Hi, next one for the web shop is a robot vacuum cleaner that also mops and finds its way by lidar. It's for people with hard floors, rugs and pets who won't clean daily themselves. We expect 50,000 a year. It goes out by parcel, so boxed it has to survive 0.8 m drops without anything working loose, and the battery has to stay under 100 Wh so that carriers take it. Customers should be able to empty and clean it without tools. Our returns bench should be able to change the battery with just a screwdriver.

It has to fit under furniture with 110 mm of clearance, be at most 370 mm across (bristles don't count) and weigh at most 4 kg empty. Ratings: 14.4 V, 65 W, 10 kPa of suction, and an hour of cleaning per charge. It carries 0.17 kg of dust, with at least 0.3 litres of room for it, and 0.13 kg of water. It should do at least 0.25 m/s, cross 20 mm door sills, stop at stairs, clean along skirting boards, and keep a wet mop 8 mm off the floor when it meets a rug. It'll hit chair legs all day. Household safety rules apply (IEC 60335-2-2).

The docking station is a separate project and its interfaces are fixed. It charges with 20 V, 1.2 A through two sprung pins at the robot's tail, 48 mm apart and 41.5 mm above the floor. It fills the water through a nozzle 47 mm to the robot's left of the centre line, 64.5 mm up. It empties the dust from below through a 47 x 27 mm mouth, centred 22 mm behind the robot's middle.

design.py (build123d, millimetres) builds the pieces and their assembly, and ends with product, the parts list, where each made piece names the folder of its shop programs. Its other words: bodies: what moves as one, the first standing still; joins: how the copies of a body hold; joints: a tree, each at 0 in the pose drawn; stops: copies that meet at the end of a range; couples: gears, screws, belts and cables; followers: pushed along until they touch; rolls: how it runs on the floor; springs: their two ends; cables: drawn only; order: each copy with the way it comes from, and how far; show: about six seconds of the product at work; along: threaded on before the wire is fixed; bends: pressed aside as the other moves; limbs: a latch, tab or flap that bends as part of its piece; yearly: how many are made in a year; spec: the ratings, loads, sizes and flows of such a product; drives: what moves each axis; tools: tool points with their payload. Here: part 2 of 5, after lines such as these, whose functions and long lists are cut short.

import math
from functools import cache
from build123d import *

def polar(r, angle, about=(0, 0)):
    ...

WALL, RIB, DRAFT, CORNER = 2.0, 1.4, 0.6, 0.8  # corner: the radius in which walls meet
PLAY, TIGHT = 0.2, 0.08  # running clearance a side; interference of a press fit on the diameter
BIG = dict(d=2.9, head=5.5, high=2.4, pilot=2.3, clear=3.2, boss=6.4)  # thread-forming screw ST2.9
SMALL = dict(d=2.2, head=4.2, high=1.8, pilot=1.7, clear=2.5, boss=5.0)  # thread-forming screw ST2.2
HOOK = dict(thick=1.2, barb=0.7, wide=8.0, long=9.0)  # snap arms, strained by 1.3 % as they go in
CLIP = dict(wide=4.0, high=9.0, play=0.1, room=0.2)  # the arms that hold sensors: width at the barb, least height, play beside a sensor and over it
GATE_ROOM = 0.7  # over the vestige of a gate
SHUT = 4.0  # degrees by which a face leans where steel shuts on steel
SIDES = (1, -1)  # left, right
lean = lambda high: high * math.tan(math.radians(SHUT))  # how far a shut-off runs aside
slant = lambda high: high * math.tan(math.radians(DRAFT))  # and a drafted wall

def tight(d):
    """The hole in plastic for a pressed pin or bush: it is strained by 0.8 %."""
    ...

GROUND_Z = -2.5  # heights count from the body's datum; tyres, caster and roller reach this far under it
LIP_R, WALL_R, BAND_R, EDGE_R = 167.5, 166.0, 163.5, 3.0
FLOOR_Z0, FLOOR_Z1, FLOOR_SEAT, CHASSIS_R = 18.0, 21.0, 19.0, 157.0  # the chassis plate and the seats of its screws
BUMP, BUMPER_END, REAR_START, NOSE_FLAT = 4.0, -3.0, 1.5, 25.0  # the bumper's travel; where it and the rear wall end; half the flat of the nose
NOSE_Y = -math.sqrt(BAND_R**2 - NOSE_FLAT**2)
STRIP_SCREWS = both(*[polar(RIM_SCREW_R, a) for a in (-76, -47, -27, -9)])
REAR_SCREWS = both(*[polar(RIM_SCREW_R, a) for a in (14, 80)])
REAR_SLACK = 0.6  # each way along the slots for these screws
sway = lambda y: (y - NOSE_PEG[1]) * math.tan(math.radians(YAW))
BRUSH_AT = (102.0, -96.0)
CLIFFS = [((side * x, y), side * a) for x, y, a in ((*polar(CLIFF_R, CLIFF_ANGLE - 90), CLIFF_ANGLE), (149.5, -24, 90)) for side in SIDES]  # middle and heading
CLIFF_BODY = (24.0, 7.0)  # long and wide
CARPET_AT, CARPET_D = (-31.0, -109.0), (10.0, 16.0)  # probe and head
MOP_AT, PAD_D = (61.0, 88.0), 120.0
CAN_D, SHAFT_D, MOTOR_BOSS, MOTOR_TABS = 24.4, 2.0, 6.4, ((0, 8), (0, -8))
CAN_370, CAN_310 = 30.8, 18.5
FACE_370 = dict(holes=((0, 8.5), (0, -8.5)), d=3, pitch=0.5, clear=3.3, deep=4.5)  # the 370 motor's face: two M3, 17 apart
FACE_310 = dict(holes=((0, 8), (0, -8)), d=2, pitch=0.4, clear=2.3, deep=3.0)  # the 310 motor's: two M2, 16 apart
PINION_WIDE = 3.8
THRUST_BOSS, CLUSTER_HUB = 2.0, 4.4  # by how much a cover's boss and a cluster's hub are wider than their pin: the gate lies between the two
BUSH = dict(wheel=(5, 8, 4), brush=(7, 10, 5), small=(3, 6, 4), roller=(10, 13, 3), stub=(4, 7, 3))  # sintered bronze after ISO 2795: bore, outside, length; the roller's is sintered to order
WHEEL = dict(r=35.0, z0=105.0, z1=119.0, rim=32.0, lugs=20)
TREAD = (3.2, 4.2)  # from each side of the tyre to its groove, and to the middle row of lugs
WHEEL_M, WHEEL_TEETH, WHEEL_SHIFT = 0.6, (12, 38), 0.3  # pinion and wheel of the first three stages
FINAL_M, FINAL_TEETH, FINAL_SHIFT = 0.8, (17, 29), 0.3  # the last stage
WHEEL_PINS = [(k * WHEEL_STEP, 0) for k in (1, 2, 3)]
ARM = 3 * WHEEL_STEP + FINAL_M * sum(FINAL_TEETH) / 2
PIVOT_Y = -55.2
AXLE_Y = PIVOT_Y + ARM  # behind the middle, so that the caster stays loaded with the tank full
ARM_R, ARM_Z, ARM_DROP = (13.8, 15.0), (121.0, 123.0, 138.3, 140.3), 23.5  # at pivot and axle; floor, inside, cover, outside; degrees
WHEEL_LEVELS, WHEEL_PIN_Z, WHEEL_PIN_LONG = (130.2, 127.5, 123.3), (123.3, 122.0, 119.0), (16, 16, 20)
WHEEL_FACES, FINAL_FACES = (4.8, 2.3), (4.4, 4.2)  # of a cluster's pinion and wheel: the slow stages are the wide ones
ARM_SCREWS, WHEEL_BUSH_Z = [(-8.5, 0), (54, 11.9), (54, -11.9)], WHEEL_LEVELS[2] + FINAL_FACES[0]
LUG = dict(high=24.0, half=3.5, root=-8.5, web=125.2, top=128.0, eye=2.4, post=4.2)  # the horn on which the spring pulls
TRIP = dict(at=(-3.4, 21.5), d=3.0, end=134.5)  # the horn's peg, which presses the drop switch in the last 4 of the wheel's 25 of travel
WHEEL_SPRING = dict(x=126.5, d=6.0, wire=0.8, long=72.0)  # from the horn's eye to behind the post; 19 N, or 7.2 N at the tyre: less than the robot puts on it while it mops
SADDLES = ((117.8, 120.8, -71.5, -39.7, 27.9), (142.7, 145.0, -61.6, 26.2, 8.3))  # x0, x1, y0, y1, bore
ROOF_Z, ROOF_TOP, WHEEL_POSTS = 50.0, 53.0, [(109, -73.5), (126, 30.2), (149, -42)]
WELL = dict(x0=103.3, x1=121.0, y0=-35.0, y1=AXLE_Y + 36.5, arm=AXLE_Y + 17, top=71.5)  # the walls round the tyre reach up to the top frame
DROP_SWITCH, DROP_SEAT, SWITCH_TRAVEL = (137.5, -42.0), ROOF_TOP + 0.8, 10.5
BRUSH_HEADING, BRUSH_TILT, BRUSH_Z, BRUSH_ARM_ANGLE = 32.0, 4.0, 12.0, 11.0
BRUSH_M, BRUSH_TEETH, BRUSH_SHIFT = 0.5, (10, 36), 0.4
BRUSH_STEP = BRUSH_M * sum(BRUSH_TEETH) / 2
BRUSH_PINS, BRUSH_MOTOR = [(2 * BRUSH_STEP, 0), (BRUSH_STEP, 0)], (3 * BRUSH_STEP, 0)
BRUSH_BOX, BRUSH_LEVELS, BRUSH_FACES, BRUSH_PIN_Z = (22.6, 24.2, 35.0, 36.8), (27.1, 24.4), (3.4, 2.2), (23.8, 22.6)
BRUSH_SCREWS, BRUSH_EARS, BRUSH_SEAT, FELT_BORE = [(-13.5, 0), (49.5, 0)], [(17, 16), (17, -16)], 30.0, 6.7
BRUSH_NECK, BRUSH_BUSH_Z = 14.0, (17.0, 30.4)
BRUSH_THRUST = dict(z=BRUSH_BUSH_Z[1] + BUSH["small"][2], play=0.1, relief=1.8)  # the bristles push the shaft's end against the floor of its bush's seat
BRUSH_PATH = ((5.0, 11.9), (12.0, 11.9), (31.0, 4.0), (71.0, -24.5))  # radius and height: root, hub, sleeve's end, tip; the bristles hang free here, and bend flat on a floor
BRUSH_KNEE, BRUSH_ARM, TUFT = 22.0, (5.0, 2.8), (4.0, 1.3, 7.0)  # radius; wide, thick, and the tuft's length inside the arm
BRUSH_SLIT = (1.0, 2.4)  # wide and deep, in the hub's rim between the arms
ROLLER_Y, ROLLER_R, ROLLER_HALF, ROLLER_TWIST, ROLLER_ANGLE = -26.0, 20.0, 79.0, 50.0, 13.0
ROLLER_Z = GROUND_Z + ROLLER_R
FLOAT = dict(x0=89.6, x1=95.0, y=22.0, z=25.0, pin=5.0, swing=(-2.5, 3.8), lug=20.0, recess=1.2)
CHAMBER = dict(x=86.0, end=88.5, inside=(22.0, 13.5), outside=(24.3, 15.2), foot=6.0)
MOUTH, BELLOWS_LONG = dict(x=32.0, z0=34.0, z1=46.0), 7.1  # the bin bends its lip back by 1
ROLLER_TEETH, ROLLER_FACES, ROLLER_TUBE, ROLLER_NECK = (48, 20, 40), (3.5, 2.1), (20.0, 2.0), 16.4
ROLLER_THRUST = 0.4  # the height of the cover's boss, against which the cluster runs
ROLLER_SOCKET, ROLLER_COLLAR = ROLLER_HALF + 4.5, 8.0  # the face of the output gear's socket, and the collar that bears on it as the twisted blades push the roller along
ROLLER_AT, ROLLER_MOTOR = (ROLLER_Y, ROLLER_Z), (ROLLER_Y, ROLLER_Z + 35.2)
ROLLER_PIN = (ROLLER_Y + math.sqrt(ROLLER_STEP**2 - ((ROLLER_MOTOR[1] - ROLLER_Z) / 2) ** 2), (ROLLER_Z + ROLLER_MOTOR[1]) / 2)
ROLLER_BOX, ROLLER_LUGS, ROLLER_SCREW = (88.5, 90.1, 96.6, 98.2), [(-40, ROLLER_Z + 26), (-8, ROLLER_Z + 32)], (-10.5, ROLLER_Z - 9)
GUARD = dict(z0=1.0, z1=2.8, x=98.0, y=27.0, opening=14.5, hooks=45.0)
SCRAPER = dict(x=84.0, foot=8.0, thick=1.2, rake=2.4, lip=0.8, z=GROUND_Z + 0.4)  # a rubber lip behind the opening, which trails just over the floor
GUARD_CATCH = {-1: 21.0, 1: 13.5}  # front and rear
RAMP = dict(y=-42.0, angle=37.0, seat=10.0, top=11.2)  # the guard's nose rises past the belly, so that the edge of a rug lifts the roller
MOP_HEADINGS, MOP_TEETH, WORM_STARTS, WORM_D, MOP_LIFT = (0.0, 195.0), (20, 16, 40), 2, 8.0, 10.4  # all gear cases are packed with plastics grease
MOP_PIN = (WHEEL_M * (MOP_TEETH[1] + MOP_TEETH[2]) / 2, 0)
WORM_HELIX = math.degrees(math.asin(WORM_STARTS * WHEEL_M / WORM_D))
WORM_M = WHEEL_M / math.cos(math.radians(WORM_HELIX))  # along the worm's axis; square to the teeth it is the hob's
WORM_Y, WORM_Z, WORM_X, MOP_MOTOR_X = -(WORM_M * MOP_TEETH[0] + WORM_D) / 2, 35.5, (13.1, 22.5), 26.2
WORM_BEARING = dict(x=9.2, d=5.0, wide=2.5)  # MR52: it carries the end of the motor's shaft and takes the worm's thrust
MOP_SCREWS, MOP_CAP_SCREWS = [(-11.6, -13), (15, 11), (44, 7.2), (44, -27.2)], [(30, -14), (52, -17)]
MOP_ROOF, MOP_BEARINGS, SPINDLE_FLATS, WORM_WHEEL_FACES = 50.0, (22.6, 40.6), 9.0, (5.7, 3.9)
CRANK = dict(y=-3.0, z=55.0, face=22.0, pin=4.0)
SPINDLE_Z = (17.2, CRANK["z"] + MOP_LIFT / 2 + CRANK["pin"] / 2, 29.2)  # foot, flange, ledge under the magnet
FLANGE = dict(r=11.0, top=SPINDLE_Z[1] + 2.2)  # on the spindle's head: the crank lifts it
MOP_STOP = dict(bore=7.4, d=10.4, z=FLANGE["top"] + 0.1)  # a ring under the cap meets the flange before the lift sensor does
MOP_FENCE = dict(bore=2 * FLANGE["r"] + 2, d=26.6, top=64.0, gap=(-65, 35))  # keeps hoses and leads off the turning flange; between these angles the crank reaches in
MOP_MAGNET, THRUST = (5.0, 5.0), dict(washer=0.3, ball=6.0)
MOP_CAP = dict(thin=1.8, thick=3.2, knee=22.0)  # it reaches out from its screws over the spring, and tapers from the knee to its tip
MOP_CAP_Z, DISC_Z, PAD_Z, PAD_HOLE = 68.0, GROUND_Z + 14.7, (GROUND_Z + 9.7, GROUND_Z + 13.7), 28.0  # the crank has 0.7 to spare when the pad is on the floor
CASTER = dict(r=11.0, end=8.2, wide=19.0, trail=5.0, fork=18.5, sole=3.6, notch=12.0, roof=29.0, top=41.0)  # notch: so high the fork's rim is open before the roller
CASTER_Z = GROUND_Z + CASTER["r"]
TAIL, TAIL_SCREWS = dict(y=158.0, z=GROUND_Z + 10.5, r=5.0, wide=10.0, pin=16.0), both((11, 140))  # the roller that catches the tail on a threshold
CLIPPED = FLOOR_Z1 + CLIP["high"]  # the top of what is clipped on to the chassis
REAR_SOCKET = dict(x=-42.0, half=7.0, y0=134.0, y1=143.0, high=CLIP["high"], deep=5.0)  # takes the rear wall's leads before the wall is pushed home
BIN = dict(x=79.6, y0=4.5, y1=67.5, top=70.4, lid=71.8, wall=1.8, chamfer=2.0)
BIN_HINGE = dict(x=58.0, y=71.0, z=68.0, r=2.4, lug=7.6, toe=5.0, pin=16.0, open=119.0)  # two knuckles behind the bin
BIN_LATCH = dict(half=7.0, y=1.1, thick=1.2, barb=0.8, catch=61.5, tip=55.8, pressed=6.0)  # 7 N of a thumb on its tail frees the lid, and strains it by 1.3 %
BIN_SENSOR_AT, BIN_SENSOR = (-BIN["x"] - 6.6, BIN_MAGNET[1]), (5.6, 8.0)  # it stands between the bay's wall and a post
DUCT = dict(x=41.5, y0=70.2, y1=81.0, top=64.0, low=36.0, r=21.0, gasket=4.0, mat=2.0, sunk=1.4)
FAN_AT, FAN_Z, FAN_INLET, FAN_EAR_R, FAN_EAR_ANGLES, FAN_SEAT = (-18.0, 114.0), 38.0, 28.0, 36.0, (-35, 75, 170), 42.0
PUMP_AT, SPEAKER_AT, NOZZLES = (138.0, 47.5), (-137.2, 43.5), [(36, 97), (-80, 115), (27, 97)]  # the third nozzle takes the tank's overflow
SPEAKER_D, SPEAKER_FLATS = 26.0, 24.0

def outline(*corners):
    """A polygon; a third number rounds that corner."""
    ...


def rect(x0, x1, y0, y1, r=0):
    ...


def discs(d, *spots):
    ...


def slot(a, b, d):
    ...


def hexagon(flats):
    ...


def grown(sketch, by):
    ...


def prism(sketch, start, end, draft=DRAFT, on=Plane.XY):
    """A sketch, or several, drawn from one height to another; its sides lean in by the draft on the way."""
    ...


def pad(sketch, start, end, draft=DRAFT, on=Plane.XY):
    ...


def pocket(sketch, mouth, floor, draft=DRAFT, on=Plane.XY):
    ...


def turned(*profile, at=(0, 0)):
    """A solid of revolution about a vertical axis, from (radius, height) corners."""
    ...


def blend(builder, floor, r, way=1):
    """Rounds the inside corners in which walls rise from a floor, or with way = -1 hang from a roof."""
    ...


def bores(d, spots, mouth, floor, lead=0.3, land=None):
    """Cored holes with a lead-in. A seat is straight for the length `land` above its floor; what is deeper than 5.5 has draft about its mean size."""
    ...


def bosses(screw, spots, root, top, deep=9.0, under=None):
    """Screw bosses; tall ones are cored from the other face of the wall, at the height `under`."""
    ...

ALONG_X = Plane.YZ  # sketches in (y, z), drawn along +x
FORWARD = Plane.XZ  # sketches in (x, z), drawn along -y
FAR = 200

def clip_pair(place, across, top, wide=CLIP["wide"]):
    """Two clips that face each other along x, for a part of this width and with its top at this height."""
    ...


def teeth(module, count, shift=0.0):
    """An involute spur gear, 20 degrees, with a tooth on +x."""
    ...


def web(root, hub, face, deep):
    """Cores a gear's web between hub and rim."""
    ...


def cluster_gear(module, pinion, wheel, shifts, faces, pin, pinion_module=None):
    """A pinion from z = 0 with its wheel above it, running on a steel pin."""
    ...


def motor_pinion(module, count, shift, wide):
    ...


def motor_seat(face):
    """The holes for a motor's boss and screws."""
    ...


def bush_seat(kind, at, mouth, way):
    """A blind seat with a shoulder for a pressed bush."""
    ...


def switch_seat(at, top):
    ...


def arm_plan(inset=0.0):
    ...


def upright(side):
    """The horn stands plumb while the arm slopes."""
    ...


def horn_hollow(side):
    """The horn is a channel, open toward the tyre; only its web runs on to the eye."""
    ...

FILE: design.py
def make_wheel_case(side):
    floor, inside, top, _ = ARM_Z
    axle, eye, peg = (ARM, 0), (0, side * LUG["high"]), (TRIP["at"][0], side * TRIP["at"][1])
    half, high = LUG["half"], LUG["high"]
    horn = [(LUG["root"], 10), (half, 10), (half, high + half, 3.4), (-half - 0.6, high + half, 3.4)]
    with BuildPart() as case:
        pad(arm_plan(), floor, top)
        pad(upright(side) * outline(*[(c[0], side * c[1], *c[2:]) for c in horn][::side]), floor, LUG["top"])
        add(horn_hollow(side), mode=Mode.SUBTRACT)
        pocket(upright(side) * discs(LUG["eye"], eye), LUG["top"], LUG["web"], 0)
        pad(upright(side) * discs(TRIP["d"], peg), LUG["top"], TRIP["end"])
        pocket(arm_plan(1.6) - discs(SMALL["boss"], *ARM_SCREWS) - rect(-20, -8.5, -2.5, 2.5), top, inside)
        blend(case, inside, CORNER)
        bores(SMALL["pilot"], ARM_SCREWS, top, top - 7)
        pad(discs(2 * ARM_R[0]) - discs(CAN_D + 0.2), floor, floor - 6)  # the pivot's journal, round the motor
        pocket(motor_seat(FACE_370), floor, inside, 0)
        pad(discs(19.6, axle), floor, floor - 4.5)
        bores(16 - TIGHT / 2, [axle], inside, inside - 5, land=2.8)  # seat of the 688 bearing
        pocket(discs(13.6, axle), inside - 5, floor - 5, 2)
        pad(discs(4.8, WHEEL_PINS[2]), floor, WHEEL_PIN_Z[2] - 1.2)
        for at, level, foot in zip(WHEEL_PINS, WHEEL_LEVELS, WHEEL_PIN_Z):
            pad(discs(4.8, at), inside, level - 0.15)
            bores(tight(2), [at], level - 0.15, foot, 0.2, land=2.8)
    return case.part


def make_wheel_cover():
    _, _, inside, outside = ARM_Z
    with BuildPart() as cover:
        pad(arm_plan(0.15), inside, outside, 1)
        for at, level, faces, foot, long in zip(WHEEL_PINS, WHEEL_LEVELS, (WHEEL_FACES, WHEEL_FACES, FINAL_FACES), WHEEL_PIN_Z, WHEEL_PIN_LONG):
            pad(discs(2 + THRUST_BOSS, at), inside, level + sum(faces) + 0.15)
            bores(2.1, [at], level + sum(faces) + 0.15, foot + long + 0.1, 0.2)
        pad(discs(11, (ARM, 0)), inside, WHEEL_BUSH_Z)
        bush_seat("wheel", (ARM, 0), WHEEL_BUSH_Z, 1)
        pocket(discs(6.6, (ARM, 0)), WHEEL_BUSH_Z, inside)
        pad(discs(11), outside, SADDLES[1][0] - PLAY)
        pad(discs(8), SADDLES[1][0] - PLAY, SADDLES[1][1], 0)  # the pivot's stub
        pocket(discs(4.6), SADDLES[1][1], outside)
        pocket(discs(SMALL["clear"], *ARM_SCREWS), inside, outside, 0)
    return cover.part


def make_pinion():
    return motor_pinion(WHEEL_M, WHEEL_TEETH[0], WHEEL_SHIFT, PINION_WIDE)


def make_wheel_cluster():
    return cluster_gear(WHEEL_M, *WHEEL_TEETH, (WHEEL_SHIFT, -WHEEL_SHIFT), WHEEL_FACES, 2)


def make_final_cluster():
    return cluster_gear(WHEEL_M, FINAL_TEETH[0], WHEEL_TEETH[1], (FINAL_SHIFT, -WHEEL_SHIFT), FINAL_FACES, 2, pinion_module=FINAL_M)


def make_wheel_gear():
    seat = ARM_Z[1]
    with BuildPart() as gear:
        pad(teeth(FINAL_M, FINAL_TEETH[1], -FINAL_SHIFT), seat + 0.4, seat + 4.4, 0)
        web(FINAL_M * (FINAL_TEETH[1] / 2 - 1.25 - FINAL_SHIFT) - 0.4, 9, seat + 4.4, -1.8)
        add(turned((0, seat - 5), (3.8, seat - 5), (4.02, seat - 4.6), (4.02, seat), (5, seat), (5, seat + 0.5), (2.5, seat + 0.5), (2.41, seat + 8.6), (2.1, seat + 9), (0, seat + 9)))
        pad(hexagon(6.5), seat - 5, seat - 13)
        bores(BIG["pilot"], [(0, 0)], seat - 13, seat + 9)
    return gear.part


def make_wheel_hub():
    z0, z1, rim, seat = WHEEL["z0"] + 0.5, WHEEL["z1"] - 0.5, WHEEL["rim"], ARM_Z[1] - 5
    with BuildPart() as hub:
        pad(discs(2 * rim), z1, z0)
        pocket(discs(2 * rim - 3.6), z1, z0 + WALL)
        pad([discs(10.6), discs(24) - discs(21)], z0 + WALL, seat)  # boss, and the labyrinth round the bearing
        blend(hub, z0 + WALL, CORNER)
        pad([Rot(0, 0, 60 * k) * rect(11.4, rim - 1.5, -RIB / 2, RIB / 2) for k in range(6)], z0 + WALL, z1 - 4)
        pocket(hexagon(6.7), seat, seat - 8)
        pocket(discs(BIG["head"] + 0.8), z0, seat - 9.8)
        pocket(discs(BIG["clear"]), z0, seat, 0)
    return hub.part


def make_tyre():
    r, z0, z1, base = WHEEL["r"], WHEEL["z0"], WHEEL["z1"], WHEEL["r"] - 1.5
    pitch = 360 / WHEEL["lugs"]
    with BuildPart() as tyre:
        pad(discs(2 * base), z0, z1, 0)
        for low, high, turn in ((z0, z0 + TREAD[0], 0), (z0 + TREAD[1], z1 - TREAD[1], pitch / 2), (z1 - TREAD[0], z1, 0)):
            pad(discs(2 * r) - [Rot(0, 0, turn + pitch * (k + 0.5)) * rect(base - 1, r + 1, -1.4, 1.4) for k in range(WHEEL["lugs"])], low, high, 0)
        pocket(discs(2 * WHEEL["rim"] - 1.6), z0, z1, 0)
        pocket(discs(2 * WHEEL["rim"]), z1 - 0.5, z0 + 0.5)
        pocket(discs(2 * WHEEL["rim"] - 0.4), z0, z0 + 0.5, 0)
        pocket(discs(2 * WHEEL["rim"]), z1 - 0.5, z1, 0)
    return tyre.part


def saddles(side, root, end=FAR):
    """The walls that carry a wheel arm's pivot, from root to the height of its axis."""
    for x0, x1, y0, y1, bore in SADDLES:
        pad(rect(side * x0, side * x1, y0, min(y1, end)), root, WHEEL["r"])
        add(prism(discs(bore, (PIVOT_Y, WHEEL["r"])), side * (x0 - 0.1), side * (x1 + 0.1), 0, ALONG_X)[0], mode=Mode.SUBTRACT)


def make_wheel_housing(side):
    top, drop, rear = ROOF_TOP, math.radians(ARM_DROP), WELL["y1"] - 0.3
    stop = PIVOT_Y + LUG["half"] / math.cos(drop) + (top - WHEEL["r"]) * math.tan(drop)
    flip = lambda *corners: outline(*[(side * c[0], *c[1:]) for c in corners])
    post, switch = PIVOT_Y + WHEEL_SPRING["long"] - (WHEEL_SPRING["wire"] + LUG["post"]) / 2, (side * DROP_SWITCH[0], DROP_SWITCH[1])
    with BuildPart() as housing:
        pad(flip((105, -77.5, 4), (133, -77.5, 3), (145.5, -62.5), (153, -46, 4), (153, -37, 3), (145.5, -37), (145.5, 28, 2), (131, 34.5, 2), (124, 34.5), (124, rear), (120.5, rear), (120.5, -39), (105, -48, 4)), ROOF_Z, top, 2)
        saddles(side, ROOF_Z, WELL["arm"] - PLAY)
        pad(rect(side * ARM_Z[0], side * ARM_Z[2], AXLE_Y - 1.1, AXLE_Y + 1.1), ROOF_Z, WHEEL["r"] + GROUND_Z + ARM_R[1], 2)  # the arm's upper stop
        pad(rect(side * 120.7, side * 122.9, WELL["y0"] - 3, rear - 0.2), top, WELL["top"], 0.5)  # the well's outer wall, which also stiffens the roof
        pocket(rect(side * (ARM_Z[0] - 0.1), side * (LUG["top"] + 0.5), PIVOT_Y + LUG["root"] + 0.4, stop) + rect(side * LUG["top"], side * (TRIP["end"] + 0.5), PIVOT_Y - 5.6, PIVOT_Y - 1.2), ROOF_Z, top, 0)
        pocket(discs(BIG["clear"], *[(side * x, y) for x, y in WHEEL_POSTS]), ROOF_Z, top, 0)
        pad(Pos(*switch) * rect(-6.4, 6.4, -4.6, 2.2, 1), top, DROP_SEAT, 0)
        switch_seat(switch, DROP_SEAT)
        x = side * WHEEL_SPRING["x"]
        pad(discs(LUG["post"], (x, post)), top, WHEEL["r"] + LUG["high"] + 4)  # the spring's post
        pad(rect(x - 1, x + 1, post, post + 7), top, WHEEL["r"] + LUG["high"] - 0.6)  # its gusset, on which the hook lies
    return housing.part


# ======================================================================== side brushes


def brush_frame(side):
    heading = 180 + BRUSH_HEADING if side > 0 else -BRUSH_HEADING
    return Pos(side * BRUSH_AT[0], BRUSH_AT[1], BRUSH_Z) * Rot(0, 0, heading) * Rot(-side * BRUSH_TILT, 0, 0) * Pos(0, 0, -BRUSH_Z)


def brush_posts(side):
    """Where the gear case's ears lie on the chassis."""
    level = Pos(side * BRUSH_AT[0], BRUSH_AT[1]) * Rot(0, 0, 180 + BRUSH_HEADING if side > 0 else -BRUSH_HEADING)
    aside = side * (BRUSH_SEAT - BRUSH_Z) * math.tan(math.radians(BRUSH_TILT))
    return [tuple((level * Pos(x, y + aside)).position)[:2] for x, y in BRUSH_EARS]


def brush_plan():
    return slot((0, 0), BRUSH_MOTOR, 24.4) + [slot((x, y), (BRUSH_STEP, 0), SMALL["boss"] + 0.4) for x, y in BRUSH_SCREWS]


def brush_ears(side, low, high, draft=0):
    """The two ears of the tilted case, between two level planes."""
    slab = prism(discs(2 * FAR), low, high, 0)[0].moved(brush_frame(side).inverse())
    return [prism(slot((x, y), (x, y / 2), 7.4), BRUSH_SEAT - 2, 50, draft)[0] & slab for x, y in BRUSH_EARS]


def make_brush_case(side):
    floor, inside, top, _ = BRUSH_BOX
    back = brush_frame(side).inverse()
    with BuildPart() as case:
        pad(brush_plan(), top, floor)
        add(brush_ears(side, BRUSH_SEAT, BRUSH_SEAT + WALL))
        pocket(discs(BIG["clear"] + 0.4, *[tuple((back * Pos(*post, BRUSH_SEAT + 1)).position)[:2] for post in brush_posts(side)]), 20, 40, 0)
        pocket(slot((0, 0), BRUSH_MOTOR, 21), top, inside)
        blend(case, inside, 0.6)
        bores(SMALL["pilot"], BRUSH_SCREWS, top, top - 9)
        pad(discs(BRUSH_NECK), floor, BRUSH_BUSH_Z[0])
        bush_seat("brush", (0, 0), BRUSH_BUSH_Z[0], 1)
        pocket(discs(7.8), BRUSH_BUSH_Z[0], inside)
        pad(discs(4.2, BRUSH_PINS[1]), floor, floor - 1)
        for at, level, foot in zip(BRUSH_PINS, BRUSH_LEVELS, BRUSH_PIN_Z):
            pad(discs(4, at), inside, level - 0.1)
            bores(tight(1.5), [at], level - 0.1, foot, 0.2)
    return case.part


def make_brush_cover():
    _, _, inside, outside = BRUSH_BOX
    with BuildPart() as cover:
        pad(brush_plan(), inside, outside, 2)
        for at, level, foot in zip(BRUSH_PINS, BRUSH_LEVELS, BRUSH_PIN_Z):
            pad(discs(1.5 + THRUST_BOSS, at), inside, level + sum(BRUSH_FACES) + 0.15)
            bores(1.6, [at], level + sum(BRUSH_FACES) + 0.15, foot + 12.05, 0.2)
        pad(discs(9), inside, BRUSH_BUSH_Z[1])
        bush_seat("small", (0, 0), BRUSH_BUSH_Z[1], 1)
        pocket(discs(BRUSH_THRUST["relief"]), BRUSH_THRUST["z"], BRUSH_THRUST["z"] + GATE_ROOM)  # over the shaft's gate; it holds grease
        pocket([discs(SMALL["clear"], *BRUSH_SCREWS), Pos(*BRUSH_MOTOR) * motor_seat(FACE_310)], inside, outside, 0)
    return cover.part


def make_brush_pinion():
    return motor_pinion(BRUSH_M, BRUSH_TEETH[0], BRUSH_SHIFT, 3.4)


def make_brush_cluster():
    return cluster_gear(BRUSH_M, *BRUSH_TEETH, (BRUSH_SHIFT, -BRUSH_SHIFT), BRUSH_FACES, 1.5)


def make_brush_gear():
    low = BRUSH_LEVELS[1]
    with BuildPart() as gear:
        pad(teeth(BRUSH_M, BRUSH_TEETH[1], -BRUSH_SHIFT), low, low + 3, 0)
        pad(discs(6.94), low, 15.5)
        pad(hexagon(5.2), 15.5, 11.6)
        pad(discs(2.85), low + 3, BRUSH_THRUST["z"] - BRUSH_THRUST["play"], 0)
        bores(SMALL["pilot"], [(0, 0)], 11.6, low + 1)
    return gear.part


def arm_slots():
    """Where the three arms leave the hub."""
    half = BRUSH_ARM[0] / 2 + 0.1
    return prism([Rot(0, 0, 120 * k) * rect(5.5, 12, -half, half) for k in range(3)], BRUSH_PATH[0][1] - BRUSH_ARM[1] / 2, 17, -SHUT)


def make_brush_hub():
    with BuildPart() as hub:
        with BuildSketch(Plane.XZ):
            with BuildLine():
                Polyline((4, 7.8), (0, 7.8), (0, 15.4), (4.2, 15.4), (4.3, 9.7), (4.8, 9.7))
                ThreePointArc((4.8, 9.7), (7.7, 11.5), (9.0, 15.2))
                Line((9.0, 15.2), (10.5, 15.2))
                ThreePointArc((10.5, 15.2), (8.7, 10.2), (4, 7.8))
            make_face()
        revolve(axis=Axis.Z)
        add(arm_slots(), mode=Mode.SUBTRACT)
        pocket([Rot(0, 0, 120 * k + 60) * rect(8, 12, -BRUSH_SLIT[0] / 2, BRUSH_SLIT[0] / 2) for k in range(3)], 15.2, 15.2 - BRUSH_SLIT[1], 0)
        pocket(hexagon(5.4), 15.4, 11.6)
        pocket(discs(SMALL["head"] + 0.5), 7.8, 9.9, 0)
        pocket(discs(SMALL["clear"]), 7, 12, 0)
    return hub.part


def strand(points, wide, thick, bend=0):
    """A band along (radius, height) points."""
    with BuildSketch() as side:
        with BuildLine():
            FilletPolyline(*points, radius=bend) if bend else Line(*points)
        trace(line_width=thick)
    return prism(side.sketch, -wide / 2, wide / 2, 0, FORWARD)[0]


def make_tuft():
    (r0, z0), (r1, z1) = BRUSH_PATH[2:]
    back = TUFT[2] / math.hypot(r1 - r0, z1 - z0)
    with BuildPart() as tuft:
        add(strand([(r0 - (r1 - r0) * back, z0 - (z1 - z0) * back), (r1, z1)], *TUFT[:2]))
    return tuft.part


def arm_line():
    """The arm's middle line: its last stretch is in line with the tuft."""
    (r0, z0), (r1, z1) = BRUSH_PATH[2:]
    return [*BRUSH_PATH[:2], (BRUSH_KNEE, z0 + (z1 - z0) * (BRUSH_KNEE - r0) / (r1 - r0)), BRUSH_PATH[2]]


def make_brush_arms():
    z = BRUSH_PATH[0][1]
    arm = strand(arm_line(), *BRUSH_ARM, bend=8) - make_tuft()
    with BuildPart() as star:
        pad(discs(12.6) - discs(8.4), z - 0.9, z + BRUSH_ARM[1] / 2, 0)
        with PolarLocations(0, 3):
            add(arm)
    return star.part


# ======================================================================== roller


def chamber_plan(inside, by=0.0):
    """The chamber's whole width and length at the parting."""
    return rect(*[s * (CHAMBER["x" if inside else "end"] + by) for s in SIDES], *[ROLLER_Y + s * (CHAMBER["inside" if inside else "outside"][0] + by) for s in SIDES])


def mouth(by=0.0):
    return rect(-MOUTH["x"] - by, MOUTH["x"] + by, MOUTH["z0"] - by, MOUTH["z1"] + by, 3 + by)


def vault(half_axes, x):
    with BuildSketch() as arch:
        with Locations((ROLLER_Y, FLOAT["z"])):
            Ellipse(*half_axes)
        Polygon((-FAR, FLOAT["z"]), (FAR, FLOAT["z"]), (0, FAR), align=None, mode=Mode.INTERSECT)
    return prism(arch.sketch, -x, x, 0, ALONG_X)[0]


def make_roller_housing():
    z, foot, end = FLOAT["z"], CHAMBER["foot"], CHAMBER["end"]
    front, rear = ROLLER_Y - CHAMBER["outside"][0], ROLLER_Y + CHAMBER["outside"][0]
    with BuildPart() as housing:
        pad(chamber_plan(False), z, foot, 0)
        add(vault(CHAMBER["outside"], end))
        add(prism(rect(-MOUTH["x"] - 6.4, MOUTH["x"] + 6.4, ROLLER_Y - 0.4, rear + 5), z, MOUTH["z1"] + 4)[0] & prism(chamber_plan(False), z, 60, 0)[0])
        for side in SIDES:
            pad(rect(side * CHAMBER["x"], side * end, rear - 1, FLOAT["y"] + 4), z - 3, z + 3, 0)
            pad(discs(FLOAT["pin"], (FLOAT["y"], z)), side * end, side * FLOAT["x1"], 0, ALONG_X)
            pad(discs(FLOAT["pin"] + 1, (FLOAT["y"], z)), side * end, side * (FLOAT["x0"] - PLAY), 0, ALONG_X)
        for y, high in ROLLER_LUGS:
            add(prism(rect(end - 8, end + 1, y - 2.5, y + 2.5), ROLLER_Z + 14, high + 2.5)[0] & prism(chamber_plan(False), z, 60, 0)[0])
        room = (prism(chamber_plan(False), foot, z, 0)[0] + vault((CHAMBER["inside"][0] + 0.1, CHAMBER["inside"][1]), end)) & prism(chamber_plan(True, 0.2), foot, 60)[0]
        add(room + prism(rect(-MOUTH["x"] - 4, MOUTH["x"] + 4, ROLLER_Y + WALL, rear - WALL - 0.3, 2), z, MOUTH["z1"] + 2)[0], mode=Mode.SUBTRACT)
        blend(housing, MOUTH["z1"] + 2, CORNER, -1)
        pocket(mouth(), -rear - 1, -rear + 4, 0, FORWARD)
        pocket(discs(SMALL["pilot"], *ROLLER_LUGS), end, end - 7, 0, ALONG_X)
        pocket(discs(ROLLER_NECK + PLAY, ROLLER_AT), 80, 90, 0, ALONG_X)
        pocket(discs(14.2, ROLLER_AT) + outline((ROLLER_Y - 7.1, ROLLER_Z), (ROLLER_Y - 7.3, 0), (ROLLER_Y + 7.3, 0), (ROLLER_Y + 7.1, ROLLER_Z)), -80, -90, 0, ALONG_X)
        for y, way in ((front, -1), (rear, 1)):
            pad([rect(x - 6, x + 6, y, y + way * 0.9) for x in (GUARD["hooks"], -GUARD["hooks"])], GUARD_CATCH[way] - 2, GUARD_CATCH[way], 0)
        pocket(rect(-FAR, FAR, -FAR, front + 5), foot, RAMP["seat"], 0)
        pad(rect(-FLOAT["lug"], FLOAT["lug"], front, front - 7), 12.5, 13.9, 0)  # the lug that stops the float both ways
    return housing.part


def roller_box_plan(inset=0.0):
    heads = Pos(*ROLLER_MOTOR) * Rot(0, 0, 90) * discs(10.4 - 2 * inset, *FACE_370["holes"])  # room for the motor's screws
    return discs(29 - 2 * inset, ROLLER_AT) + discs(34 - 2 * inset, ROLLER_PIN) + discs(26 - 2 * inset, ROLLER_MOTOR) + heads


def roller_box_outline():
    return roller_box_plan() + [slot(s, c, SMALL["boss"] + 0.4) for s, c in zip([*ROLLER_LUGS, ROLLER_SCREW], (ROLLER_MOTOR, ROLLER_MOTOR, ROLLER_AT))]


def make_roller_case():
    floor, inside, top, _ = ROLLER_BOX
    with BuildPart() as case:
        pad(roller_box_outline(), top, floor)
        pocket(roller_box_plan(1.6), top, inside)
        blend(case, inside, 0.6)
        pad(discs(ROLLER_NECK, ROLLER_AT), floor, CHAMBER["x"])
        pocket(Pos(*ROLLER_MOTOR) * Rot(0, 0, 90) * motor_seat(FACE_370), floor, inside, 0)
        bush_seat("roller", ROLLER_AT, inside, -1)
        pocket(discs(10.6, ROLLER_AT), inside, CHAMBER["x"])
        pocket(discs(SMALL["clear"] + 0.1, *ROLLER_LUGS), top, floor)
        bores(SMALL["pilot"], [ROLLER_SCREW], top, floor)
        pad(discs(4.8, ROLLER_PIN), inside, inside + 0.2, 0)
        bores(tight(2), [ROLLER_PIN], inside + 0.2, floor, 0.2)
    return case.part


def make_roller_cover():
    _, _, inside, outside = ROLLER_BOX
    with BuildPart() as cover:
        pad(roller_box_outline(), inside, outside, 2)
        pad(discs(10, ROLLER_AT), outside, inside + BUSH["stub"][2] + 1, 2)
        bush_seat("stub", ROLLER_AT, inside, 1)
        pad(discs(5, ROLLER_PIN), outside, outside + 1.6, 2)
        pad(discs(2 + THRUST_BOSS, ROLLER_PIN), inside, inside - ROLLER_THRUST, 0)
        bores(2.1, [ROLLER_PIN], inside - ROLLER_THRUST, outside + 0.5, 0.2)
        pocket(discs(SMALL["clear"], *ROLLER_LUGS, ROLLER_SCREW), inside, outside, 0)
    return cover.part


def make_roller_cluster():
    return cluster_gear(WHEEL_M, ROLLER_TEETH[1], ROLLER_TEETH[0], (0, -WHEEL_SHIFT), ROLLER_FACES, 2)


def make_roller_gear():
    _, inside, top, _ = ROLLER_BOX
    end = top + BUSH["stub"][2] - GATE_ROOM
    with BuildPart() as gear:
        pad(teeth(WHEEL_M, ROLLER_TEETH[2]), inside + 0.2, inside + 3.4, 0)
        pad(discs(9.9), inside + 0.2, ROLLER_SOCKET)
        pad(discs(5.8), inside + 3.4, top - 0.2, 0)
        pad(discs(3.85), top - 0.2, end, 0)
        pocket(rect(-2.85, 2.85, -2.85, 2.85, 0.5), ROLLER_SOCKET, inside + 1.6)
        pocket(discs(1.4), end, inside + 3)
    return gear.part


def make_roller_tube():
    with BuildPart() as tube:
        pad(discs(ROLLER_TUBE[0]) - discs(ROLLER_TUBE[0] - 2 * ROLLER_TUBE[1]), -ROLLER_HALF, ROLLER_HALF, 0)
    return tube.part


def twisted(sketch):
    return Solid.extrude_linear_with_rotation((Pos(0, 0, -ROLLER_HALF) * sketch).face(), (0, 0, -ROLLER_HALF), (0, 0, 2 * ROLLER_HALF), ROLLER_TWIST)


def make_roller_blades():
    blade = outline((10.5, -1), (ROLLER_R - 0.02, -0.6), (ROLLER_R - 0.02, 0.6), (10.5, 1))
    rails = [outline(*[(r, s * y) for r, y in ((10.5, 2.45), (14, 1.28), (14, 2.6), (10.5, 3.8))][::s]) for s in SIDES]  # a dovetail for each bristle strip
    with BuildPart() as sleeve:
        add(twisted(discs(24) + [Rot(0, 0, 120 * k) * blade for k in range(3)] + [Rot(0, 0, 120 * k + 60) * r for k in range(3) for r in rails]))
        pocket(discs(ROLLER_TUBE[0] - 0.4), -FAR, FAR, 0)
    return sleeve.part


def make_bristle_strip():
    with BuildPart() as strip:
        add(twisted(Rot(0, 0, 60) * (outline((11, -2.3), (14, -1.3), (ROLLER_R - 0.1, -1.3), (ROLLER_R - 0.1, 1.3), (14, 1.3), (11, 2.3)) - discs(24.1))))
    return strip.part


def roller_plug():
    """What both ends of the roller share: a flange with a hair lip, and a spigot for the tube."""
    add(turned((0, ROLLER_HALF), (0, ROLLER_HALF + 2), (13, ROLLER_HALF + 2), (13, ROLLER_HALF), (7.95, ROLLER_HALF), (7.88, ROLLER_HALF - 7), (7.4, ROLLER_HALF - 8), (6.3, ROLLER_HALF - 8), (6.2, ROLLER_HALF)))

def make_roller_drive_end():
    with BuildPart() as plug:
        roller_plug()
        pad(rect(-2.75, 2.75, -2.75, 2.75, 0.7), ROLLER_HALF + 2, ROLLER_HALF + 9)
        pad(discs(ROLLER_COLLAR), ROLLER_HALF + 2, ROLLER_SOCKET - PLAY)
        pocket(discs(2.6), ROLLER_HALF, ROLLER_HALF + 7)
    return plug.part


def make_roller_idle_end():
    with BuildPart() as plug:
        roller_plug()
        pad(discs(6.4), ROLLER_HALF, ROLLER_HALF - 6)
        bores(tight(3), [(0, 0)], ROLLER_HALF + 2, ROLLER_HALF - 4.5, land=5)
    return plug.part


def make_roller_cap():
    z0, z1 = ROLLER_HALF + 2.4, CHAMBER["end"] + 1.5
    with BuildPart() as cap:
        pad(discs(14) + rect(-7, 7, 0, 7), z1, z0)
        pocket((discs(11) + rect(-5.5, 5.5, 0, 5.5)) - discs(8.8), z0, z1 - 1.6)
        bush_seat("small", (0, 0), z0, 1)
        pocket(discs(4), z0, z1 - 1.6, 1)
    return cap.part


def guard_side():
    """The guard's sole and ramp, seen from the side."""
    g, slope = GUARD, math.tan(math.radians(RAMP["angle"]))
    nose, tail, knee = ROLLER_Y - g["y"], ROLLER_Y + g["y"], RAMP["y"] + 0.7
    return outline((nose, RAMP["top"]), (nose, g["z0"] + (RAMP["y"] - nose) * slope), (RAMP["y"], g["z0"], 4), (tail - 1.5, g["z0"]), (tail, g["z1"] - 0.8), (tail, g["z1"]), (knee, g["z1"]),
                   (knee - (RAMP["top"] - g["z1"]) / slope, RAMP["top"]))


def guard_hook_room(x, way, inner, outer, low, high):
    """A wedge at one of the guard's hooks, between two distances from the roller's axis: its sides and its inner face lean for the steel that forms the barb."""
    half, rise = HOOK["wide"] / 2 + lean(GUARD_CATCH[way] - low), lean(high - low)
    plan = lambda z, by: (Pos(0, 0, z) * rect(x - half + by, x + half - by, ROLLER_Y + way * (inner + by), ROLLER_Y + way * (outer + slant(GUARD_CATCH[way] - z)))).wire()
    return Solid.make_loft([plan(low, 0), plan(high, rise)], ruled=True)


def guard_windows(outer=1.15, over=0.0):
    """The openings under the four hooks."""
    half, low = CHAMBER["outside"][0], GUARD["z0"] - 1
    return [guard_hook_room(x, way, half - 2.6 - lean(GUARD_CATCH[way] - low), half + outer, low, GUARD_CATCH[way] - 0.2 + over) for x in (GUARD["hooks"], -GUARD["hooks"]) for way in SIDES]


def make_roller_guard():
    g, half = GUARD, CHAMBER["outside"][0]
    walls, front = chamber_plan(False) - chamber_plan(True) - rect(80, FAR, ROLLER_Y - 15, ROLLER_Y + 19), ROLLER_Y - half
    over_sole = prism(guard_side() + outline((ROLLER_Y - g["y"], RAMP["top"] - 1), (RAMP["y"], g["z1"] - 1), (0, g["z1"] - 1), (0, 30), (ROLLER_Y - g["y"], 30)), -FAR, FAR, 0, ALONG_X)[0]
    with BuildPart() as guard:
        add(prism(guard_side(), -g["x"], g["x"], 0, ALONG_X))
        add([wall & over_sole for wall in prism(walls, g["z1"], CHAMBER["foot"]) + prism(walls & rect(-FAR, FAR, -FAR, front + 4.8), CHAMBER["foot"] - 1, RAMP["seat"])])
        pad(rect(-CHAMBER["x"], -CHAMBER["end"] + 0.3, ROLLER_Y - 6.8, ROLLER_Y + 6.8), g["z1"], ROLLER_Z - 7.1)  # under the idle cap
        pad(rect(-CHAMBER["end"] - 1.6, -CHAMBER["end"] - 3.6, ROLLER_Y - 6, ROLLER_Y + 6), g["z1"], ROLLER_Z)  # behind it
        pocket(rect(-ROLLER_HALF - 1, ROLLER_HALF + 1, ROLLER_Y - g["opening"], ROLLER_Y + g["opening"], 2), 0, 10, 0)
        for way, root in ((-1, RAMP["seat"]), (1, g["z1"] - 0.5)):  # the hooks let go at 45 degrees
            catch = GUARD_CATCH[way]
            arm = outline(*[(ROLLER_Y + way * (half + dy), z) for dy, z in ((1.15, root), (2.65, root), (2.35, catch + 3.5), (1.2, catch + 3.5), (0.25, catch + 0.95), (0.25, catch + 0.65), (1.15, catch - 0.2))])
            add([prism(arm, -FAR, FAR, 0, ALONG_X)[0] & guard_hook_room(x, way, half - 5, half + 5, root, catch + 4) for x in (g["hooks"], -g["hooks"])])
        add(guard_windows(), mode=Mode.SUBTRACT)
    return guard.part


def scraper_corners():
    """The extruded section: a foot under the guard, and the lip."""
    s, front, top = SCRAPER, ROLLER_Y + GUARD["opening"], GUARD["z0"]
    under, tip = top - s["thick"], front + s["rake"]
    return [(front, top), (front, under), (tip, s["z"]), (tip + s["lip"], s["z"]), (front + 1.4 * s["thick"], under), (front + s["foot"], under), (front + s["foot"], top)]


def make_scraper():
    with BuildPart() as strip:
        pad(outline(*scraper_corners()), -SCRAPER["x"], SCRAPER["x"], 0, ALONG_X)
    return strip.part


def make_bellows():
    face = ROLLER_Y + CHAMBER["outside"][0]
    with BuildPart() as bellows:
        pad(mouth(2.6), -face, -face - 1.2, 0, FORWARD)  # glue flange
        pad(mouth(2.6), -face - 1.2, -face - BELLOWS_LONG, -35, FORWARD)  # a thin flared lip, which the suction draws onto the bin
        pocket(mouth(1.7), -face - 1.2, -face - BELLOWS_LONG, -35, FORWARD)
        pocket(mouth(), -face, -face - 2, 0, FORWARD)
    return bellows.part


# ======================================================================== mop drives


def mop_frame(side):
    return Pos(side * MOP_AT[0], MOP_AT[1]) * Rot(0, 0, MOP_HEADINGS[SIDES.index(side)])


def mop_rooms():
    """The gear room and the motor room, seen from above."""
    gears = discs(26.4) + discs(14.4, MOP_PIN) + rect(WORM_X[0] - 0.1, WORM_X[1] + 0.4, WORM_Y - 5, 0)
    return gears, rect(MOP_MOTOR_X - 0.1, MOP_MOTOR_X + CAN_370 + 0.2, WORM_Y - 12.6, WORM_Y + 12.6, 1.1)


def mop_plan():
    shell = discs(29.6) + discs(17.8, MOP_PIN) + rect(0, MOP_MOTOR_X, WORM_Y - 6.5, 5) + rect(MOP_MOTOR_X - WALL, MOP_MOTOR_X + CAN_370 + WALL, WORM_Y - 14.3, WORM_Y + 14.3, 1.5)
    return shell + [slot(s, (s[0] * 0.6 if s[0] < 0 else s[0], s[1] * 0.6), SMALL["boss"] + 0.3) for s in MOP_SCREWS]


def motor_cradle(builder, floor):
    """What case and cover share: the two rooms from the parting to a floor, with seats for the motor."""
    gears, motor = mop_rooms()
    way, rear = math.copysign(1, floor - WORM_Z), MOP_MOTOR_X + CAN_370
    pocket(motor, WORM_Z, WORM_Z + way * (CAN_D / 2 + 0.3), 0.5)
    blend(builder, WORM_Z + way * (CAN_D / 2 + 0.3), CORNER, -way)
    pad([rect(x, x + 1.6, WORM_Y - 13, WORM_Y + 13) for x in (MOP_MOTOR_X + 3, rear - 6)], WORM_Z + way * (CAN_D / 2 + 0.5), WORM_Z, 0.5)
    pocket(discs(CAN_D, (WORM_Y, WORM_Z)), MOP_MOTOR_X + 1, rear - 1, 0, ALONG_X)
    pocket(discs(MOTOR_BOSS + 0.1, (WORM_Y, WORM_Z)), MOP_MOTOR_X - 4, MOP_MOTOR_X + 1, 0, ALONG_X)
    pocket(rect(WORM_Y - 10, WORM_Y + 10, WORM_Z - 1.2, WORM_Z + 1.2), rear - 1, rear + 5, 0, ALONG_X)  # the terminals, and the motor's air
    pocket(discs(5.8, (WORM_Y + FACE_370["holes"][1][1], WORM_Z)), MOP_MOTOR_X - 2.6, MOP_MOTOR_X + 1, 0, ALONG_X)  # a screw's head in this notch takes the motor's torque
    b = WORM_BEARING
    pocket(discs(b["d"], (WORM_Y, WORM_Z)), b["x"] - 0.05, b["x"] + b["wide"] + 0.05, 0, ALONG_X)
    pocket(discs(b["d"] - 1.2, (WORM_Y, WORM_Z)), b["x"] - 0.5, WORM_X[0] + 1, 0, ALONG_X)
    pocket(gears, WORM_Z, floor, 1)


def make_mop_case():
    seat = MOP_BEARINGS[0]
    with BuildPart() as case:
        pad(mop_plan(), WORM_Z, FLOOR_Z1)
        motor_cradle(case, seat + 5)
        pocket(grown(mop_rooms()[0], -0.2) - discs(27.6), seat + 5, seat + 0.4, 1.5)
        bores(24 - TIGHT / 2, [(0, 0)], seat + 5, seat, land=2.5)  # seat of the 6802 bearing
        pocket(discs(20), 0, 30, 0)
        pad(slot(MOP_PIN, (MOP_PIN[0] - 1.8, 0), 4.8), seat, seat + 5.3)
        bores(tight(2), [MOP_PIN], seat + 5.3, seat + 1.2, 0.2, 2.8)
        pocket(discs(3.8, (WORM_BEARING["x"], WORM_Y - 2.8)), FLOOR_Z1, WORM_Z - 4.4)  # cores the corner under the worm's bearing
        bores(SMALL["pilot"], MOP_SCREWS, FLOOR_Z1, FLOOR_Z1 + 6)
        bores(SMALL["pilot"], MOP_SCREWS, WORM_Z, WORM_Z - 6)
    return case.part


def make_mop_cover():
    seat, z, y = MOP_BEARINGS[1], CRANK["z"], CRANK["y"]
    with BuildPart() as cover:
        pad(mop_plan() - discs(SMALL["boss"] + 2, *MOP_SCREWS) + [discs(29.6), discs(17.8, MOP_PIN), rect(MOP_MOTOR_X - WALL, MOP_MOTOR_X + CAN_370 + WALL, WORM_Y - 14.3, WORM_Y + 14.3, 1.5)], WORM_Z, seat + 1.8, 1)
        pad(mop_plan(), WORM_Z, WORM_Z + WALL, 1)
        pad(discs(27.8), seat + 1.8, seat + 6.6, 1.5)
        blend(cover, seat + 1.8, 0.6)
        pad(rect(MOP_MOTOR_X - WALL, MOP_MOTOR_X + CAN_370 + WALL, WORM_Y - 14.3, WORM_Y + 14.3, 1.5), WORM_Z, MOP_ROOF, 1)
        motor_cradle(cover, seat)
        blend(cover, seat, CORNER, -1)
        bores(24 - TIGHT / 2, [(0, 0)], seat, seat + 5, land=2.5)
        pocket(discs(20), 30, 60, 0)
        pad(discs(MOP_FENCE["d"]) - discs(MOP_FENCE["bore"]) - outline((0, 0), *[polar(FAR, a) for a in MOP_FENCE["gap"]]), seat + 6.6, MOP_FENCE["top"], 0.5)
        pad(discs(4.8, MOP_PIN), seat, WORM_Z + 2.4)
        bores(2.1, [MOP_PIN], WORM_Z + 2.4, seat, 0.2)
        pocket(discs(SMALL["clear"], *MOP_SCREWS), 30, 40, 0)
        end = CRANK["face"] + 24
        pad([rect(MOP_MOTOR_X - 1, end - 6, y + s * 6.05, y + s * 7.0 if s > 0 else y - 7.6) for s in SIDES] + [rect(end, end + 1.6, y + s * 4, y + s * 6.5) for s in SIDES], MOP_ROOF, z + 2, 0.5)  # cradle of the lift motor
        bosses(SMALL, MOP_CAP_SCREWS, MOP_ROOF, MOP_CAP_Z, 9)
    return cover.part


def make_mop_cap():
    seat, top, knee, tip, y = MOP_CAP_Z + MOP_CAP["thin"], MOP_CAP_Z + MOP_CAP["thick"], MOP_CAP["knee"], -7, CRANK["y"]
    with BuildPart() as cap:
        pad(outline((tip, -7, 5), (knee, -18, 4), (56, -21, 3), (56, 3, 3), (tip, 7, 5)), MOP_CAP_Z, top, 2)
        pocket(outline((tip, seat), (knee, top), (tip, top)), -FAR, FAR, 0, FORWARD)
        pocket(discs(SMALL["head"] + 0.6, *MOP_CAP_SCREWS), top, seat)
        pad([rect(x, x + 1.6, y - 5, y + 5) for x in (27, 40)], MOP_CAP_Z, CRANK["z"] + 5)  # ribs that keep the lift motor in its cradle
        pad(rect(CRANK["face"] - 1.7, CRANK["face"] - 0.1, y - 5, y + 5), MOP_CAP_Z, CRANK["z"] + 4)
        pad(discs(4.2), MOP_CAP_Z, MOP_CAP_Z - 8)  # the spring's peg
        pad(discs(MOP_STOP["d"]) - discs(MOP_STOP["bore"]), MOP_CAP_Z, MOP_STOP["z"])
        pocket(discs(SMALL["clear"], *MOP_CAP_SCREWS), 60, 80, 0)
        pocket(discs(1.8), top, MOP_CAP_Z - 6)
    return cap.part


WORM = dict(tip=WORM_D / 2 + WHEEL_M, root=WORM_D / 2 - 1.25 * WHEEL_M, pitch=math.pi * WORM_M, lead=math.pi * WORM_M * WORM_STARTS, long=WORM_X[1] - WORM_X[0], floor=0.5)
WORM_BORE = SHAFT_D - 0.05


def make_worm():
    """Two starts, right hand, along z."""
    w = WORM
    top = w["floor"] / 2 + (w["tip"] + 0.1 - w["root"]) * math.tan(math.radians(20))
    with BuildSketch(Plane.XZ) as groove:
        Polygon((w["root"], -w["floor"] / 2), (w["tip"] + 0.1, -top), (w["tip"] + 0.1, top), (w["root"], w["floor"] / 2), align=None)
    turn = Solid.sweep(groove.sketch.face(), Edge.make_helix(w["lead"], w["lead"], WORM_D / 2), is_frenet=True)
    with BuildPart() as worm:
        pad(Rot(0, 0, 90) * discs(2 * w["tip"]), 0, w["long"], 0)
        for k in range(-WORM_STARTS, 6):
            add(turn.moved(Pos(0, 0, k * w["pitch"])), mode=Mode.SUBTRACT)
        pocket(discs(WORM_BORE), 0, w["long"], 0)
    return worm.part


def make_worm_wheel(blank=False):
    """A spur pinion from z = 0, and above it a helical wheel whose teeth lean with the worm's thread."""
    (low, wide), count = WORM_WHEEL_FACES, MOP_TEETH[0]
    twist = math.degrees(wide * math.tan(math.radians(WORM_HELIX)) / (WORM_M * count / 2))
    with BuildPart() as gear:
        pad(teeth(WHEEL_M, MOP_TEETH[1]), 0, low, 0)
        if blank:
            pad(discs(WORM_M * (count + 2)), low, low + wide, 0)
        else:
            add(Solid.extrude_linear_with_rotation(Pos(0, 0, low) * Rot(0, 0, -twist / 2) * teeth(WORM_M, count), (0, 0, low), (0, 0, wide), twist))
        pocket(discs(2.2), -1, 20, 0)
    return gear.part


def make_mop_gear():
    low, high = MOP_BEARINGS
    with BuildPart() as gear:
        pad(teeth(WHEEL_M, MOP_TEETH[2]), low + 5.6, low + 9.6, 0)
        add(turned((0, low), (7.2, low), (7.48, low + 0.4), (7.52, low + 5), (8.4, low + 5), (8.4, low + 9.6), (8.2, high), (7.5, high), (7.45, high + 4.6), (7.2, high + 5), (0, high + 5)))
        middle = (low + high + 5) / 2
        pocket(hexagon(SPINDLE_FLATS + 0.45), low, middle, 0.5)
        pocket(hexagon(SPINDLE_FLATS + 0.45), high + 5, middle, 0.5)
    return gear.part


def make_spindle():
    foot, flange, ledge = SPINDLE_Z
    with BuildPart() as spindle:
        pad(hexagon(SPINDLE_FLATS), foot, flange, 0)
        add(turned((0, flange - 0.25), (FLANGE["r"], flange + 0.15, 0.4), (FLANGE["r"], flange + 1.8, 0.4), (0, FLANGE["top"])))
        pocket(discs(6.9), FLANGE["top"], ledge + MOP_MAGNET[1], 0.5)
        bores(MOP_MAGNET[0] + 0.15, [(0, 0)], ledge + MOP_MAGNET[1], ledge, 0.2)  # the spring keeps ball, washer and magnet on the ledge
        pocket(hexagon(5.9), foot, ledge - 1.2)
        pocket(discs(SMALL["head"] + 0.2), ledge - 1.2, ledge, 0)
    return spindle.part


def make_ball():
    with BuildPart() as ball:
        Sphere(THRUST["ball"] / 2)
    return ball.part


def make_lift_motor():
    """N20 gear motor: face on z = 0, shaft to +z, 12 along x."""
    with BuildPart() as motor:
        pad(rect(-6, 6, -5, 5, 0.5), 0, -9, 0)
        pad(discs(12) & rect(-6, 6, -5, 5), -9, -24, 0)
        pad(discs(4), 0, 0.8, 0)
        pad([rect(x - 0.2, x + 0.2, -0.8, 0.8) for x in (-3, 3)], -24, -27, 0)
        pocket(discs(3.06), 1, -8, 0)
    return motor.part


def d_shaft(d, over):
    return discs(d) & rect(-d, d, -d, over - d / 2)


def make_lift_shaft():
    with BuildPart() as shaft:
        pad(discs(3), -7.9, 1.5, 0)
        pad(d_shaft(3, 2.5), 1.5, 10, 0)
    return shaft.part


def make_crank():
    """In the lift motor's coordinates, with its pin at the top of the stroke."""
    pin = (0, MOP_LIFT / 2)
    with BuildPart() as crank:
        pad(discs(6.4), 8.4, 2.6)
        pad(discs(6.4) + slot((0, 0), pin, CRANK["pin"] + 1), 8.4, 10.4, 0)
        pad(discs(CRANK["pin"], pin), 10.4, 16, 0)
        pocket(d_shaft(tight(3), tight(2.5)), 0, 11, 0)
    return crank.part


def make_mop_disc():
    z, foot, top = DISC_Z, SPINDLE_Z[0], SPINDLE_Z[2] - SMALL["high"]
    with BuildPart() as disc:
        pad(discs(104), z, z + WALL, 1)
        pad([discs(102) - discs(99), *[Rot(0, 0, 60 * k + 30) * rect(12, 49, -RIB / 2, RIB / 2) for k in range(6)]], z + WALL, z + 2.8, 0)
        pocket([Rot(0, 0, 60 * k) * rect(22, 38, -7, 7, 3) for k in range(6)], 0, 20, 0)  # the water passes here
        pad(discs(PAD_HOLE - 0.4) - discs(PAD_HOLE - 3.8), z, z - 2.5, 0)  # centres the pad
        pad(discs(7.6), z + WALL, foot)
        pad(hexagon(5.7), foot, top)
        bores(SMALL["pilot"], [(0, 0)], top, z + 1.6)  # a screw's head is the magnet's keeper
    return disc.part


def make_mop_pad():
    with BuildPart() as mop:
        pad(discs(PAD_D) - discs(PAD_HOLE), *PAD_Z, 0)
    return mop.part


# ======================================================================== caster


def make_caster_fork():
    """About the swivel; the roller trails to +y."""
    c = CASTER
    cheek, back = c["wide"] / 2 + 0.5, c["trail"] - c["r"] - 1.2
    with BuildPart() as fork:
        add(turned((0, c["sole"]), (11, c["sole"]), (c["fork"] - 0.2, c["sole"] + 2.6, 2), (c["fork"], c["notch"]), (c["fork"] - 0.2, 23.4, 2), (5, 23.4), (4.9, c["roof"] - 0.2), (0, c["roof"] - 0.2)))
        hollow = discs(2 * c["fork"] - 4.2) - rect(-cheek - WALL, cheek + WALL, -FAR, FAR)
        pocket([hollow, discs(2 * c["fork"] - 4.2) & rect(-cheek + 0.1, cheek - 0.1, -FAR, back - 2.2)], 23.4, 7.6)
        blend(fork, 7.6, CORNER)
        slit = rect(-cheek - 0.2, cheek + 0.2, back, 30)
        pocket(slit, 3, c["notch"])
        pocket(slit & discs(2 * c["fork"] - 3), 3, 21.4)
        blend(fork, 21.4, CORNER, -1)
        pocket(discs(tight(2.5), (c["trail"], CASTER_Z)), -20, 20, 0, ALONG_X)
        pocket(discs(8.4), 20, 22.2, 0)
        pocket(discs(tight(5)), 20, 30, 0)
    return fork.part


def make_caster_roller():
    c = CASTER
    half = c["wide"] / 2
    with BuildPart() as roller:
        with BuildSketch(Plane.XZ):
            with BuildLine():
                ThreePointArc((c["end"], -half), (c["r"], 0), (c["end"], half))
                Polyline((c["end"], half), (1.47, half), (1.35, 1.4), (1.35, -1.4), (1.47, -half), (c["end"], -half))
            make_face()
        revolve(axis=Axis.Z)
        for way in SIDES:
            pocket(discs(2 * c["end"] - 2.8) - discs(6), way * half, way * 1.2)
    return roller.part


def make_tail_bracket():
    t, under = TAIL, FLOOR_Z0 - WALL
    cheek = outline((t["y"] - 12, under), (t["y"] - 2, t["z"] - 3, 3), (t["y"] + 3.2, t["z"] - 3, 2.5), (t["y"] + 4, under))
    with BuildPart() as bracket:
        pad(rect(-15, 15, 136, t["y"] + 5, 3), FLOOR_Z0, under, 2)
        for side in SIDES:
            add(prism(cheek, -10, 10, 0, ALONG_X)[0] & prism(rect(side * (t["wide"] / 2 + PLAY), side * t["pin"] / 2, 0, FAR), under, 0)[0])
        pocket(discs(tight(2), (t["y"], t["z"])), -10, 10, 0, ALONG_X)
        pocket(discs(SMALL["clear"], *TAIL_SCREWS), 0, 20, 0)
    return bracket.part


def make_tail_roller():
    half, r = TAIL["wide"] / 2, TAIL["r"]
    with BuildPart() as roller:
        add(turned((1.1, 0), (1.16, -half), (r - 0.2, -half, 0.8), (r, 0), (r - 0.2, half, 0.8), (1.16, half)))
    return roller.part


STEM = [(0, 21.0), (3.8, 21.0), (4, 21.2), (4, 22.2), (2.5, 22.2), (2.5, CASTER["top"] + 2.2), (2.1, CASTER["top"] + 2.6), (0, CASTER["top"] + 2.6)]
STEM_GROOVE = (4.0, CASTER["top"] + 0.15, CASTER["top"] + 0.9)  # for an E-clip DIN 6799 4


def make_caster_stem():
    with BuildPart() as stem:
        add(turned(*STEM))
        pocket(discs(6) - discs(STEM_GROOVE[0]), *STEM_GROOVE[1:], 0)
    return stem.part


def make_clip():
    with BuildPart() as clip:
        pad(discs(9) - discs(STEM_GROOVE[0]) - rect(0, 5, -1.67, 1.67), 0, 0.7, 0)
    return clip.part


# ======================================================================== chassis and top frame


def within_bumper(r):
    """What a ring of the bumper leaves free, pushed back or swung either way."""
    left, right = [discs(2 * r, (side * sway(0), BUMP / 2)) for side in SIDES]
    return discs(2 * r, (0, BUMP)) & left & right


def chassis_plan():
    front = within_bumper(BAND_R - WALL - 0.3) & rect(-FAR, FAR, NOSE_Y + WALL + BUMP + 0.3, REAR_START + 0.3)
    plan = front + (discs(2 * (LIP_R - WALL - 0.3)) & rect(-FAR, FAR, REAR_START + 0.3, FAR))
    return plan - [slot((x, y - 14), (x, y + BUMP), 8.8 + 2 * sway(y)) for x, y in STRIP_SCREWS]


def bay(by):
    return rect(-BIN["x"] - by, BIN["x"] + by, BIN["y0"] - by, BIN["y1"] + by, 5 + by)


def latch_ways():
    """Room for the bin's knuckles and latch in the bay's wall and in the frame."""
    h = BIN_HINGE
    return [rect(s * (h["x"] - h["pin"] / 2 - 1), s * (h["x"] + h["pin"] / 2 + 1), BIN["y1"] - 1, h["y"] + h["r"] + 0.8) for s in SIDES] + [rect(-BIN_LATCH["half"] - 3, BIN_LATCH["half"] + 3, -1.6, BIN["y0"] + 1)]


def duct_corners(inset):
    """The duct's footprint: the hood, and the run to the fan."""
    d, (x, y) = DUCT, FAN_AT
    half, r, y0, y1 = d["x"] - inset, d["r"] - inset, d["y0"] + inset, d["y1"] - inset
    return [(-half, y0, 2), (half, y0, 2), (half, y1, 2), (x + r, y1, 1), (x + r, y + r, r - 0.1), (x - r, y + r, r - 0.1), (x - r, y1, 0), (-half, y1, 2)]


def mop_screws():
    return [tuple((mop_frame(side) * Pos(*s)).position)[:2] for side in SIDES for s in MOP_SCREWS]


def hood_room(side):
    """What lies outboard of the leaning face of a trunnion's hood."""
    x, high = FLOAT["x0"], 12
    corners = [(x, FLOOR_Z0), (x + 12, FLOOR_Z0), (x + 12, FLOOR_Z1 + high), (x + lean(high), FLOOR_Z1 + high), (x, FLOOR_Z1)]
    return prism(outline(*[(side * u, z) for u, z in corners][::side]), -FLOAT["y"] - 6, 6 - FLOAT["y"], 0, FORWARD)[0]


def rear_screw_slots(d):
    """The rear wall is 330 wide: the holes for its screws are slots across the robot."""
    return [slot((x - REAR_SLACK, y), (x + REAR_SLACK, y), d) for x, y in REAR_SCREWS]


def chassis_clips():
    s = REAR_SOCKET
    held = [*[(at, heading, CLIFF_BODY[0]) for at, heading in CLIFFS], (CARPET_AT, 45, CARPET_D[1]), (BIN_SENSOR_AT, 90, BIN_SENSOR[1]), ((s["x"], (s["y0"] + s["y1"]) / 2), 0, 2 * s["half"])]
    speaker = clip_pair(Pos(*SPEAKER_AT) * Rot(0, 0, 90), SPEAKER_FLATS, CLIPPED, HOOK["wide"])
    return speaker + [seat for at, heading, across in held for seat in clip_pair(Pos(*at) * Rot(0, 0, heading), across, CLIPPED)]


def fences(at, heading, across, long):
    """Two low ribs that keep a clipped part from sliding out between its clips."""
    near = across / 2 + CLIP["play"]
    return [Pos(*at) * Rot(0, 0, heading) * rect(-long / 2, long / 2, s * near, s * (near + RIB)) for s in SIDES]
